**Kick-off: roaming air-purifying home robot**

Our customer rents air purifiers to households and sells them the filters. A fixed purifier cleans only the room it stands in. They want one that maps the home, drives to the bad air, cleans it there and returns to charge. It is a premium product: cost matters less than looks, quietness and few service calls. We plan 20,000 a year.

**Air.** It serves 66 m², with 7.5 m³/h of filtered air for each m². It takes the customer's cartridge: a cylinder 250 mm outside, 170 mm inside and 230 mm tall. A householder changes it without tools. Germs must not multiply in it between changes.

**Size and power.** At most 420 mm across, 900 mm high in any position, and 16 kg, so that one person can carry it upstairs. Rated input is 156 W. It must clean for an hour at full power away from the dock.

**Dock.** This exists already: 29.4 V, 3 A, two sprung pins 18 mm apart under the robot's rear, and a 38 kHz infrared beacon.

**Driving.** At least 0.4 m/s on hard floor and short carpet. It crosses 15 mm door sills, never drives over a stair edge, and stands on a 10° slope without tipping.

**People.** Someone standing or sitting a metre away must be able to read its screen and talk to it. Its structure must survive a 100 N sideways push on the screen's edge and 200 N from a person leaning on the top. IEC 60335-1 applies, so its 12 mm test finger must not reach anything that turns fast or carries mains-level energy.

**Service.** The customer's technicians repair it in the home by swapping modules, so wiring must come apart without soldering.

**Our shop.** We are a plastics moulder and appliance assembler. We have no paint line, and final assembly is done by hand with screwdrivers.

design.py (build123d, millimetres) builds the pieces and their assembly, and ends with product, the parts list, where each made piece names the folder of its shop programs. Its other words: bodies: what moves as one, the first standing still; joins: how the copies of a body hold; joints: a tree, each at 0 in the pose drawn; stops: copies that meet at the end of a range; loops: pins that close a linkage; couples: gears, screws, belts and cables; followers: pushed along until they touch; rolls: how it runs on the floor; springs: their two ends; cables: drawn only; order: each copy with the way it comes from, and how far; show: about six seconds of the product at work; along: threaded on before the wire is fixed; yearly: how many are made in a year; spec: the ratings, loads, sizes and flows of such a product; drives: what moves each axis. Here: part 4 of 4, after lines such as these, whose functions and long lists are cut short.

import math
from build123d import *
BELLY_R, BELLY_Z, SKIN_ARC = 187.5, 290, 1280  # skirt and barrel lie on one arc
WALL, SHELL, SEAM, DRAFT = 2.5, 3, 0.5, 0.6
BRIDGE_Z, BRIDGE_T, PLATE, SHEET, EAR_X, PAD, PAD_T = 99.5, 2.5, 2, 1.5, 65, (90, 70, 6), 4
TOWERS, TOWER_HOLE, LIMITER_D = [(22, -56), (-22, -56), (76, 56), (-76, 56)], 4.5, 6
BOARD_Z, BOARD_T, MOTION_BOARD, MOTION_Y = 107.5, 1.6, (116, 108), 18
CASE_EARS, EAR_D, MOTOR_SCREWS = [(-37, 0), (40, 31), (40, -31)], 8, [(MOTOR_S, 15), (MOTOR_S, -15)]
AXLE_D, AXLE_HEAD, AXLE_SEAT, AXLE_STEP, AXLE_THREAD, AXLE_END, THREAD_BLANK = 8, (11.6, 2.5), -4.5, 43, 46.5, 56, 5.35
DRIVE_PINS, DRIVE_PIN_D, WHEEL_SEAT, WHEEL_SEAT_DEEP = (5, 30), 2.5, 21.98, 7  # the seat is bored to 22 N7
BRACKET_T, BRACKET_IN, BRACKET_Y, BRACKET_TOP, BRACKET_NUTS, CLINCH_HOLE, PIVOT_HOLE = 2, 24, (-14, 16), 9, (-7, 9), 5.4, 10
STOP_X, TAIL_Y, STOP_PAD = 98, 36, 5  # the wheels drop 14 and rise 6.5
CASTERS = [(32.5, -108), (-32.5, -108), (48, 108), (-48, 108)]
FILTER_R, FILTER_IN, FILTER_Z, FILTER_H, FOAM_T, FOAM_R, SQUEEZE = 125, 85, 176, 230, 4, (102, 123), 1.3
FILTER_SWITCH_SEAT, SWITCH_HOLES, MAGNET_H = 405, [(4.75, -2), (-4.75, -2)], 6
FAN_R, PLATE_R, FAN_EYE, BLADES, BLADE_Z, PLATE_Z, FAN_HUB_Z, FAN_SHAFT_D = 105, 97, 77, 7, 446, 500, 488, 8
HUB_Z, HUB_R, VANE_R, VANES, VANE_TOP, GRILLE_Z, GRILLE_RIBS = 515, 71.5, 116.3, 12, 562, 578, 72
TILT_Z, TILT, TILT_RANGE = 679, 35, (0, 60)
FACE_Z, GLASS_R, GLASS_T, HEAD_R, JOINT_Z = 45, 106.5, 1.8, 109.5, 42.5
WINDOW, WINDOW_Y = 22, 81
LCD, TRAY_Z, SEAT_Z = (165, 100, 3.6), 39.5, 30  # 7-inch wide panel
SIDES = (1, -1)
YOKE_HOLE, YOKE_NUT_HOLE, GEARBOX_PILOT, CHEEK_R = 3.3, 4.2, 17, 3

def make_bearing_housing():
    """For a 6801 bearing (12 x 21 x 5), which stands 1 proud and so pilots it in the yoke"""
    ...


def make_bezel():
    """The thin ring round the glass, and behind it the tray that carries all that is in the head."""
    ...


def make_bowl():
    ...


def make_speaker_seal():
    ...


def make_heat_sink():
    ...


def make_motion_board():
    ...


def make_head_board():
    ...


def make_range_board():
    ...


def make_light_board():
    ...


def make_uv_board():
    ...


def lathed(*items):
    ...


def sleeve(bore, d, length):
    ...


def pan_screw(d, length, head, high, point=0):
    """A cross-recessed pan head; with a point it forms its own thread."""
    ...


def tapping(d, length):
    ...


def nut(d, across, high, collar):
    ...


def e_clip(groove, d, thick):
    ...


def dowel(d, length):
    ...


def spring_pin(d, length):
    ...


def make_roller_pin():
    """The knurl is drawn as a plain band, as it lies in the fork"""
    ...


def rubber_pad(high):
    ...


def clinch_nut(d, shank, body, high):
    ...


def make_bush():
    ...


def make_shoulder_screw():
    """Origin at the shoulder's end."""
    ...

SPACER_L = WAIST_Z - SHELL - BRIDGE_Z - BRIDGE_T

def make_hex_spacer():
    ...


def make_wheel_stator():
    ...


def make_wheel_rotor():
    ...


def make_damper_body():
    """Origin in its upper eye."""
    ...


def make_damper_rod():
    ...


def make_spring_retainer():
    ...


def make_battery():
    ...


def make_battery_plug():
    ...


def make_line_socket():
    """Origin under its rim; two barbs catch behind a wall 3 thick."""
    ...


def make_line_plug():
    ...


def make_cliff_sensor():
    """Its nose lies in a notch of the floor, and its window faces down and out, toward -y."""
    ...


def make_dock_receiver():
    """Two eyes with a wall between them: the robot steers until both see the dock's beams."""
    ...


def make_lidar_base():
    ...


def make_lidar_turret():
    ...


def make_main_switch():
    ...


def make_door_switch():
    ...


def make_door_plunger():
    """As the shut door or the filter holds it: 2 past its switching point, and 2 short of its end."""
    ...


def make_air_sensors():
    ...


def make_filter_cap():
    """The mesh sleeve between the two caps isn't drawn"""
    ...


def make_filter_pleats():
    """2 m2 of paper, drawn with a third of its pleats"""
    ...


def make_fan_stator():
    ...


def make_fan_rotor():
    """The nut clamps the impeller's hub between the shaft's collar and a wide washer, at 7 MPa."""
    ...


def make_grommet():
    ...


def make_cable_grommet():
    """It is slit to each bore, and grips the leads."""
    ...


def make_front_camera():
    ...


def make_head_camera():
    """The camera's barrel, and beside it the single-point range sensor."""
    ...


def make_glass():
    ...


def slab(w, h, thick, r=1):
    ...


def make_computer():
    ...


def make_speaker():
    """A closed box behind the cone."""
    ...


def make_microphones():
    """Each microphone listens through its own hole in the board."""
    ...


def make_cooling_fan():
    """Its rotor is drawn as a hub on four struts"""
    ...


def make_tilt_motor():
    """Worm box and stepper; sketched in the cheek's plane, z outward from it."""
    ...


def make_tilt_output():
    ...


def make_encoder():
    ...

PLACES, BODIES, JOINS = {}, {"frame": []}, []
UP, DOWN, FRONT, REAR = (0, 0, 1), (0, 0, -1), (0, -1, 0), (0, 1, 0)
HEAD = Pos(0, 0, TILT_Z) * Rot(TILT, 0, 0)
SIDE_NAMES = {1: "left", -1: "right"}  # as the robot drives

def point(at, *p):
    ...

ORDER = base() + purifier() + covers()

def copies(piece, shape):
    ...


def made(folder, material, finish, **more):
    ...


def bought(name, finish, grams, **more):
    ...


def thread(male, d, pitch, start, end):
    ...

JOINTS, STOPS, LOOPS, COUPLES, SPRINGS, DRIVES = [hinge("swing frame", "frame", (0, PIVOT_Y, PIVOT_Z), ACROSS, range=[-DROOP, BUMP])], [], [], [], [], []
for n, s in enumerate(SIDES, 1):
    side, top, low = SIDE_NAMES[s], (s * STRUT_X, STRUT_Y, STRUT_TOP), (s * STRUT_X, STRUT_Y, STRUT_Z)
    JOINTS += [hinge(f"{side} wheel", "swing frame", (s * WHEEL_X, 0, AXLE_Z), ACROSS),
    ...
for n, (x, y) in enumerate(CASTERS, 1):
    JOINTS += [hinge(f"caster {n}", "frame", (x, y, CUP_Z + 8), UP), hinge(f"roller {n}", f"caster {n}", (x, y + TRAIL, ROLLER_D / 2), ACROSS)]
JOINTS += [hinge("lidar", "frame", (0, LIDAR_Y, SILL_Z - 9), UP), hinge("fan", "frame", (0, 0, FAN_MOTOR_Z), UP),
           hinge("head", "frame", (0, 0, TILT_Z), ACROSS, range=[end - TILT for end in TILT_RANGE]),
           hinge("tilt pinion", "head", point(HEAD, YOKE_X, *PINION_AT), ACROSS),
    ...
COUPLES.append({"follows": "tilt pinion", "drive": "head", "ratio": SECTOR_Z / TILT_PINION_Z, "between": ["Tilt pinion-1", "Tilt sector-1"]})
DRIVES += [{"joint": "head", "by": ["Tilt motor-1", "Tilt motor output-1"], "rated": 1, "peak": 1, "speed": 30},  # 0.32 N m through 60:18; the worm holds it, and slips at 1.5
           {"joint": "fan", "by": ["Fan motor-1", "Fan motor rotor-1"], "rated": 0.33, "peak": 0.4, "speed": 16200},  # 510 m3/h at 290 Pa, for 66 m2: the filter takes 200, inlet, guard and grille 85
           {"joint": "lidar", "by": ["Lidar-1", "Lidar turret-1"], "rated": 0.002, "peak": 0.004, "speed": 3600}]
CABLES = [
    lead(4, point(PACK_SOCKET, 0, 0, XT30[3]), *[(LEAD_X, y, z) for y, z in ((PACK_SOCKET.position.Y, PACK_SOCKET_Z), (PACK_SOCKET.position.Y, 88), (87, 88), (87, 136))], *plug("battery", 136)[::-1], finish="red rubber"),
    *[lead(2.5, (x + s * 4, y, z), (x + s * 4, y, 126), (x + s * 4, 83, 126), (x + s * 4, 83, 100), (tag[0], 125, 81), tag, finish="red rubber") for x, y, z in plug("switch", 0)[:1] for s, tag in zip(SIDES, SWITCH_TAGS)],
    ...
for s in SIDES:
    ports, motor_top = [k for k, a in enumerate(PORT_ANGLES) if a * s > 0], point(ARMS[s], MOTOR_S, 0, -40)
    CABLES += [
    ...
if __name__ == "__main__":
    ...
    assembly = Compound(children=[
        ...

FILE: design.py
        *copies("Bearing housing", make_bearing_housing()),  # Bearing housing
        *copies("Bezel", make_bezel()),  # Bezel
        *copies("Bowl", make_bowl()),  # Bowl
        *copies("Speaker seal", make_speaker_seal()),  # Speaker seal
        *copies("Heat sink", make_heat_sink()),  # Heat sink
        *copies("Motion board", make_motion_board()),  # Motion board
        *copies("Head board", make_head_board()),  # Head board
        *copies("Range board", make_range_board()),  # Range board
        *copies("Light board", make_light_board()),  # Light board
        *copies("UV board", make_uv_board()),  # UV board
        *copies("Wheel motor", make_wheel_stator()),  # Wheel motor
        *copies("Wheel motor rotor", make_wheel_rotor()),  # Wheel motor rotor
        *copies("Wheel bearing outer ring", sleeve(13, 22, 7)),  # Wheel bearing outer ring
        *copies("Wheel bearing inner ring", sleeve(8, 12.5, 7)),  # Wheel bearing inner ring
        *copies("Pivot bush", make_bush()),  # Pivot bush
        *copies("Damper", make_damper_body()),  # Damper
        *copies("Damper rod", make_damper_rod()),  # Damper rod
        *copies("Spring retainer", make_spring_retainer()),  # Spring retainer
        *copies("Strut spacer", sleeve(5.1, 9, 5)),  # Strut spacer
        *copies("Shoulder screw", make_shoulder_screw()),  # Shoulder screw
        *copies("Hex spacer", make_hex_spacer()),  # Hex spacer
        *copies("Limiter sleeve", sleeve(4.3, LIMITER_D, 2 * SHELL)),  # Limiter sleeve
        *copies("Battery", make_battery()),  # Battery
        *copies("Battery plug", make_battery_plug()),  # Battery plug
        *copies("Line socket", make_line_socket()),  # Line socket
        *copies("Line plug", make_line_plug()),  # Line plug
        *copies("Main switch", make_main_switch()),  # Main switch
        *copies("Door switch", make_door_switch()),  # Door switch
        *copies("Door switch plunger", make_door_plunger()),  # Door switch plunger
        *copies("Cliff sensor", make_cliff_sensor()),  # Cliff sensor
        *copies("Dock receiver", make_dock_receiver()),  # Dock receiver
        *copies("Lidar", make_lidar_base()),  # Lidar
        *copies("Lidar turret", make_lidar_turret()),  # Lidar turret
        *copies("Air sensors", make_air_sensors()),  # Air sensors
        *copies("Filter cap", make_filter_cap()),  # Filter cap
        *copies("Filter pleats", make_filter_pleats()),  # Filter pleats
        *copies("Filter carbon", sleeve(2 * FILTER_IN, 2 * FILTER_IN + 24, FILTER_H - 16)),  # Filter carbon
        *copies("Fan motor", make_fan_stator()),  # Fan motor
        *copies("Fan motor rotor", make_fan_rotor()),  # Fan motor rotor
        *copies("Fan motor sleeve", sleeve(3.7, 5, 8)),  # Fan motor sleeve
        *copies("Fan motor grommet", make_grommet()),  # Fan motor grommet
        *copies("Cable grommet", make_cable_grommet()),  # Cable grommet
        *copies("Front camera", make_front_camera()),  # Front camera
        *copies("Head camera", make_head_camera()),  # Head camera
        *copies("Cover glass", make_glass()),  # Cover glass
        *copies("Camera window", slab(WINDOW, WINDOW, GLASS_T, 4)),  # Camera window
        *copies("Display", slab(*LCD)),  # Display
        *copies("Computer", make_computer()),  # Computer
        *copies("Cooling fan", make_cooling_fan()),  # Cooling fan
        *copies("Speaker", make_speaker()),  # Speaker
        *copies("Microphone array", make_microphones()),  # Microphone array
        *copies("Tilt motor", make_tilt_motor()),  # Tilt motor
        *copies("Tilt motor output", make_tilt_output()),  # Tilt motor output
        *copies("Tilt encoder", make_encoder()),  # Tilt encoder
        *copies("Tilt bearing outer ring", sleeve(15.4, 21, 5)),  # Tilt bearing outer ring
        *copies("Tilt bearing inner ring", sleeve(12, 14.9, 5)),  # Tilt bearing inner ring
        *copies("Encoder magnet", dowel(8, 3)),  # Encoder magnet
        *copies("Door magnet", dowel(8, 3)),  # Door magnet
        *copies("Pot magnet", sleeve(4, 20, MAGNET_H)),  # Pot magnet
        *copies("Droop pad", rubber_pad(STOP_PAD)),  # Droop pad
        *copies("Bump pad", rubber_pad(STOP_PAD)),  # Bump pad
        *copies("Insert", lathed((2, -8), (2.5, -8), (2.5, 0), (2, 0))),  # Insert
        *copies("Clinch nut M4", clinch_nut(4, CLINCH_HOLE, 7.9, 2)),  # Clinch nut M4
        *copies("Standoff", sleeve(3, 4.2, BOARD_Z - BRIDGE_Z)),  # Standoff
        *copies("Clinch nut M3", clinch_nut(3, YOKE_NUT_HOLE, 6.3, 1.5)),  # Clinch nut M3
        *copies("Idler pin", dowel(3, 24)),  # Idler pin
        *copies("Drive pin", spring_pin(DRIVE_PIN_D, 16)),  # Drive pin
        *copies("Roller pin", make_roller_pin()),  # Roller pin
        *copies("Circlip 5", e_clip(5, 11, 0.7)),  # Circlip 5
        *copies("Washer M6", sleeve(6.4, 12, 1.6)),  # Washer M6
        *copies("Wide washer", sleeve(6.4, 18, 1.6)),  # Wide washer
        *copies("Washer M4", sleeve(4.3, 9, 0.8)),  # Washer M4
        *copies("Lock nut M6", nut(6, 10, 5.2, 1.8)),  # Lock nut M6
        *copies("Lock nut M4", nut(4, 7, 3.2, 1.8)),  # Lock nut M4
        *copies("Screw M3x6", pan_screw(3, 6, 5.6, 2.4)),  # Screw M3x6
        *copies("Screw M3x14", pan_screw(3, 14, 5.6, 2.4)),  # Screw M3x14
        *copies("Screw M3x20", pan_screw(3, 20, 5.6, 2.4)),  # Screw M3x20
        *copies("Screw M4x8", pan_screw(4, 8, 8, 3.1)),  # Screw M4x8
        *copies("Screw M4x12", pan_screw(4, 12, 8, 3.1)),  # Screw M4x12
        *copies("Screw 2.2x6.5", tapping(2.2, 6.5)),  # Screw 2.2x6.5
        *copies("Screw 2.2x9.5", tapping(2.2, 9.5)),  # Screw 2.2x9.5
        *copies("Screw 2.2x13", tapping(2.2, 13)),  # Screw 2.2x13
        *copies("Screw 2.9x9.5", tapping(2.9, 9.5)),  # Screw 2.9x9.5
        *copies("Screw 2.9x25", tapping(2.9, 25)),  # Screw 2.9x25
        *copies("Screw 3.5x13", tapping(3.5, 13)),  # Screw 3.5x13
        *copies("Screw 3.5x16", tapping(3.5, 16)),  # Screw 3.5x16
    ])

GREY, BLACK, WHITE, GLOSS = "#3b3d44 plastic", "black plastic", "white plastic", "#08080c plastic"
WHEEL_MOTOR = "brushless motor 42 mm, 24 V 25 W, 3000 rpm, with Hall encoder"
FAN_MOTOR = "brushless fan motor 95 W, 2700 rpm, with driver for 18 to 32 V, speed signal, shaft collar and sleeved rubber mounts"
TILT_MOTOR = "stepper gearmotor NEMA 8, 0.6 A, with 50:1 worm gearbox and slip clutch"
DAMPER, LIDAR = "oil damper, 63 to 94 eye to eye", "lidar with brushless motor and encoder, 5 V 1 W, 10 Hz"
MICROSWITCH = "plunger door switch 30 V 5 A, 6 mm stroke"
FILTER = "filter cartridge 250 x 170 x 230: mesh, HEPA and carbon"

product = {
    "name": "NAMUHX roaming air purifier",
    "yearly": 20000,
    "pieces": {
        "Chassis": made("chassis", "PA6-GF30", BLACK),
        "Battery lid": made("battery_lid", "galvanised steel DX51D", "zinc steel"),
        "Skirt": made("skirt", "PC-ABS", GREY),
        "Sensor port": made("sensor_port", "PC", GLOSS),
        "Slot liner": made("slot_liner", "ABS", GREY),
        "Lidar cap": made("lidar_cap", "PC", GLOSS),
        "Bridge": made("bridge", "galvanised steel DX51D", "zinc steel"),
        "Battery pad": made("battery_pad", "foam", "black foam"),
        "Charging contact": made("contact", "phosphor bronze", "nickel"),
        "Pivot bracket": made("pivot_bracket", "galvanised steel DX51D", "zinc steel"),
        "Gear case": made("gear_case", "PA6-GF30", BLACK),
        "Gear cover": made("gear_cover", "PA6-GF30", BLACK),
        "Idler gear": made("idler", "PA6-GF30", BLACK),
        "Output gear": made("output_gear", "acetal (POM)", WHITE),
        "Motor pinion": made("motor_pinion", "brass C360", "brass"),
        "Axle": made("axle", "bolt steel 23MnB4", "blackened steel", threads=[thread(True, 6, 1, (0, 0, AXLE_END), (0, 0, AXLE_THREAD))]),
        "Wheel hub": made("wheel_hub", "PC-ABS", BLACK),
        "Tyre": made("tyre", "TPU", "black rubber"),
        "Pivot shaft": made("pivot_shaft", "steel C45", "blackened steel"),
        "Strut spring": made("strut_spring", "spring steel", "steel"),
        "Caster stem": made("caster_stem", "cold-heading steel C10C", "zinc steel"),
        "Caster fork": made("caster_fork", "PA6-GF30", BLACK),
        "Roller": made("roller", "acetal (POM)", BLACK),
        "Filter deck": made("filter_deck", "PC-ABS", GREY),
        "Filter seat": made("filter_seat", "ABS", BLACK),
        "Post": made("post", "aluminium 6063-T6", "aluminium"),
        "Filter seal": made("filter_seal", "foam", "black foam"),
        "UV seal": made("uv_seal", "foam", "black foam"),
        "Neck plate": made("neck_plate", "galvanised steel DX51D", "zinc steel"),
        "Fan housing": made("fan_housing", "PP-GF30", BLACK),
        "Impeller": made("impeller", "PP-GF30", BLACK),
        "Impeller shroud": made("impeller_shroud", "PP-GF30", BLACK),
        "Vane ring": made("vane_ring", "PP-GF30", BLACK),
        "Outlet dish": made("outlet_dish", "ABS", GREY),
        "Front shell": made("front_shell", "ABS", GREY),
        "Rear cover": made("rear_cover", "ABS", GREY),
        "Front panel": made("front_panel", "PC-ABS", GREY),
        "Light guide": made("light_guide", "PC", WHITE),
        "Neck": made("neck", "PA6-GF30", GREY),
        "Tilt sector": made("tilt_sector", "acetal (POM)", WHITE),
        "Tilt pinion": made("tilt_pinion", "PA6-GF30", BLACK),
        "Yoke": made("yoke", "galvanised steel DX51D", "zinc steel"),
        "Bearing housing": made("bearing_housing", "PA6-GF30", BLACK),
        "Bezel": made("bezel", "PC-ABS", "#6d7079 plastic"),
        "Bowl": made("bowl", "PC-ABS", GREY),
        "Speaker seal": made("speaker_seal", "foam", "black foam"),
        "Heat sink": made("heat_sink", "aluminium 6063-T6", "aluminium"),
        "Motion board": made("motion_board", "FR4", "green"),
        "Head board": made("head_board", "FR4", "green"),
        "Range board": made("range_board", "FR4", "green"),
        "Light board": made("light_board", "FR4", "green"),
        "UV board": made("uv_board", "FR4", "green"),
        "Wheel motor": bought(WHEEL_MOTOR, "steel", 300, threads=[thread(False, 3, 0.5, (0, y, 0), (0, y, -5)) for _, y in MOTOR_SCREWS]),
        "Wheel motor rotor": bought(WHEEL_MOTOR, "steel", 55),
        "Wheel bearing outer ring": {"bought": "BEARING 608"},
        "Wheel bearing inner ring": {"bought": "BEARING 608"},
        "Pivot bush": bought("flanged plain bush 8 x 10 x 4, polymer", "grey plastic", 0.3),
        "Damper": bought(DAMPER, "aluminium", 14),
        "Damper rod": bought(DAMPER, "steel", 6),
        "Spring retainer": bought("spring retainer clip 16 x 3", "black plastic", 0.5),
        "Strut spacer": bought("nylon spacer 5.1 x 9 x 5", "white plastic", 0.3),
        "Shoulder screw": bought("shoulder screw 5 x 12, M4", "steel", 4, threads=[thread(True, 4, 0.7, (0, 0, 0), (0, 0, -8))]),
        "Hex spacer": bought("hexagon spacer M4 x 45, male and female", "zinc steel", 19, threads=[thread(True, 4, 0.7, (0, 0, 0), (0, 0, -8)), thread(False, 4, 0.7, (0, 0, SPACER_L), (0, 0, SPACER_L - 10))]),
        "Limiter sleeve": bought("steel spacer sleeve 4.3 x 6 x 6", "zinc steel", 0.7),
        "Battery": bought("lithium-ion battery pack 7S4P 25.2 V 10 Ah, with protection board, thermistor, fuse and XT30 socket", "#23477d plastic", 1800),
        "Battery plug": bought("XT30 cable plug, 15 A", "yellow plastic", 1.5),
        "Line socket": bought("keyed panel socket, 4 ways at 3 mm pitch, 8.5 A, snap-in", "black plastic", 1.2),
        "Line plug": bought("keyed cable plug, 4 ways at 3 mm pitch, 8.5 A, with latch", "black plastic", 1),
        "Main switch": {"bought": "SWITCH rocker"},
        "Door switch": bought(MICROSWITCH, "black plastic", 2),
        "Door switch plunger": bought(MICROSWITCH, "red plastic", 0.1),
        "Cliff sensor": bought("time-of-flight cliff sensor module 3.3 V, 100 Hz", "black plastic", 3),
        "Dock receiver": bought("infrared dock beacon receiver with two eyes, 38 kHz, 3.3 V", "#08080c plastic", 5),
        "Lidar": bought(LIDAR, "black plastic", 30),
        "Lidar turret": bought(LIDAR, "#08080c plastic", 17),
        "Air sensors": bought("air quality module 5 V 0.5 W: dust, VOC, NOx, formaldehyde, CO2, temperature, humidity", "#2f62a8 plastic", 55),
        "Filter cap": bought(FILTER, "black plastic", 110),
        "Filter pleats": bought(FILTER, "white paper", 330),
        "Filter carbon": bought(FILTER, "black", 450),
        "Fan motor": bought(FAN_MOTOR, "#c9ccd0 plastic", 620),
        "Fan motor rotor": bought(FAN_MOTOR, "steel", 190, threads=[thread(True, 6, 1, (0, 0, FAN_HUB_Z + 0.5), (0, 0, FAN_HUB_Z - 11))]),
        "Fan motor sleeve": bought(FAN_MOTOR, "steel", 0.6),
        "Fan motor grommet": bought(FAN_MOTOR, "black rubber", 1, material="rubber"),
        "Cable grommet": bought("slit grommet for an 18 hole, for one 4 and two 2.6 leads", "black rubber", 2, material="rubber"),
        "Front camera": bought("wide-angle USB camera module 5 V", "#08080c plastic", 5),
        "Head camera": bought("camera module with single-point time-of-flight sensor 3.3 V", "black plastic", 5),
        "Cover glass": bought("strengthened cover glass 213 x 1.8, smoked, with four microphone holes and a printed warning against pushing", "#050508 plastic", 160, material="glass"),
        "Camera window": bought("camera window 22 x 22 x 1.8", "clear", 2, material="glass"),
        "Display": bought("7-inch LCD panel 1024 x 600, 5 V 2.5 W", "black", 110),
        "Computer": bought("computer module with Wi-Fi and Bluetooth, 5 V 5 W", "green", 30),
        "Cooling fan": bought("fan 25 x 25 x 6, 5 V 0.4 W", "black plastic", 5),
        "Speaker": bought("speaker 36 mm in a closed box, 4 ohm 3 W", "black plastic", 35),
        "Microphone array": bought("array of four bottom-port MEMS microphones 3.3 V, with sealing tape", "green", 4),
        "Tilt motor": bought(TILT_MOTOR, "steel", 105),
        "Tilt motor output": bought(TILT_MOTOR, "steel", 8),
        "Tilt encoder": bought("magnetic angle encoder module AS5600 3.3 V", "green", 2),
        "Tilt bearing outer ring": {"bought": "BEARING 6801"},
        "Tilt bearing inner ring": {"bought": "BEARING 6801"},
        "Encoder magnet": bought("disc magnet 8 x 3, magnetised across its diameter", "nickel", 1.1),
        "Door magnet": {"bought": "MAGNET 8x3"},
        "Pot magnet": bought("pot magnet 20 x 6 with M4 thread", "nickel", 13, threads=[thread(False, 4, 0.7, (0, 0, 0), (0, 0, MAGNET_H))]),
        "Droop pad": {"bought": "FOOT 10x5"},
        "Bump pad": {"bought": "FOOT 10x5"},
        "Insert": {"bought": "INSERT M4x8"},
        "Clinch nut M4": {"bought": "CLINCH M4"},
        "Standoff": {"bought": "STANDOFF M3x8"},
        "Clinch nut M3": {"bought": "CLINCH M3"},
        "Idler pin": {"bought": "ISO2338 3x24"},
        "Drive pin": bought("slotted spring pin ISO 8752 2.5 x 16", "steel", 0.4),
        "Roller pin": bought("pin 4 x 20, one end knurled to 4.2", "steel", 2),
        "Circlip 5": {"bought": "DIN6799 5"},
        "Washer M6": {"bought": "ISO7089 M6"},
        "Wide washer": bought("wide washer ISO 7093 6.4 x 18 x 1.6", "zinc steel", 2.8),
        "Washer M4": {"bought": "ISO7089 M4"},
        "Lock nut M6": {"bought": "ISO7040 M6"},
        "Lock nut M4": {"bought": "ISO10511 M4"},
        "Screw M3x6": {"bought": "ISO7045 M3x6"},
        "Screw M3x14": {"bought": "ISO7045 M3x14"},
        "Screw M3x20": {"bought": "ISO7045 M3x20"},
        "Screw M4x8": {"bought": "ISO7045 M4x8"},
        "Screw M4x12": {"bought": "ISO7045 M4x12"},
        "Screw 2.2x6.5": {"bought": "TAPPING 2.2x6.5"},
        "Screw 2.2x9.5": {"bought": "TAPPING 2.2x9.5"},
        "Screw 2.2x13": {"bought": "TAPPING 2.2x13"},
        "Screw 2.9x9.5": {"bought": "TAPPING 2.9x9.5"},
        "Screw 2.9x25": {"bought": "TAPPING 2.9x25"},
        "Screw 3.5x13": {"bought": "TAPPING 3.5x13"},
        "Screw 3.5x16": {"bought": "TAPPING 3.5x16"},
    },
    "bodies": BODIES,
    "joins": JOINS,
    "joints": JOINTS,
    "stops": STOPS,
    "loops": LOOPS,
    "couples": COUPLES,
    "followers": [{"joint": "door switch", "between": ["Door switch plunger-1", "Rear cover-1"], "toward": 1},  # by the switches' own springs
                  {"joint": "filter switch", "between": ["Door switch plunger-2", "Filter cap-2"], "toward": 1},
                  {"joint": "filter seat.slide", "between": ["Filter seat-1", "Filter deck-1"], "toward": -1}],  # its feet ride on the ramps
    "springs": SPRINGS,
    "drives": DRIVES,
    "rolls": {"along": FRONT, "wheels": [[f"{SIDE_NAMES[s]} wheel", f"Tyre-{n}"] for n, s in enumerate(SIDES, 1)] + [[f"roller {n}", f"Roller-{n}"] for n in range(1, len(CASTERS) + 1)]},
    "cables": CABLES,
    "order": ORDER,
    "show": [{"move": {"roll": 400, "lidar": 1440, "head": -TILT}, "seconds": 2},
             {"light": True, "move": {"head": TILT_RANGE[1] - TILT, "fan": 1080, "lidar": 2880}, "seconds": 2},
             {"move": {"head": 0, "fan": 2880, "lidar": 4320, "roll": 0}, "seconds": 2}],
    "spec": {"grams": 14000, "size": [375, 375, 778], "volts": 25.2, "watts": 156,
             "loads": [{"on": "Bezel-1", "newtons": 100, "way": [1, 0, 0], "at": point(HEAD, -HEAD_R, 0, JOINT_Z)}, {"on": "Outlet dish-1", "newtons": 200, "way": DOWN}],  # a hand's push, and a person who leans on it
             "flows": [{"of": "air", "in": [0, FILTER_R + 30, BELLY_Z], "out": [0, VANE_R - 10, GRILLE_Z - 6]}]},
}
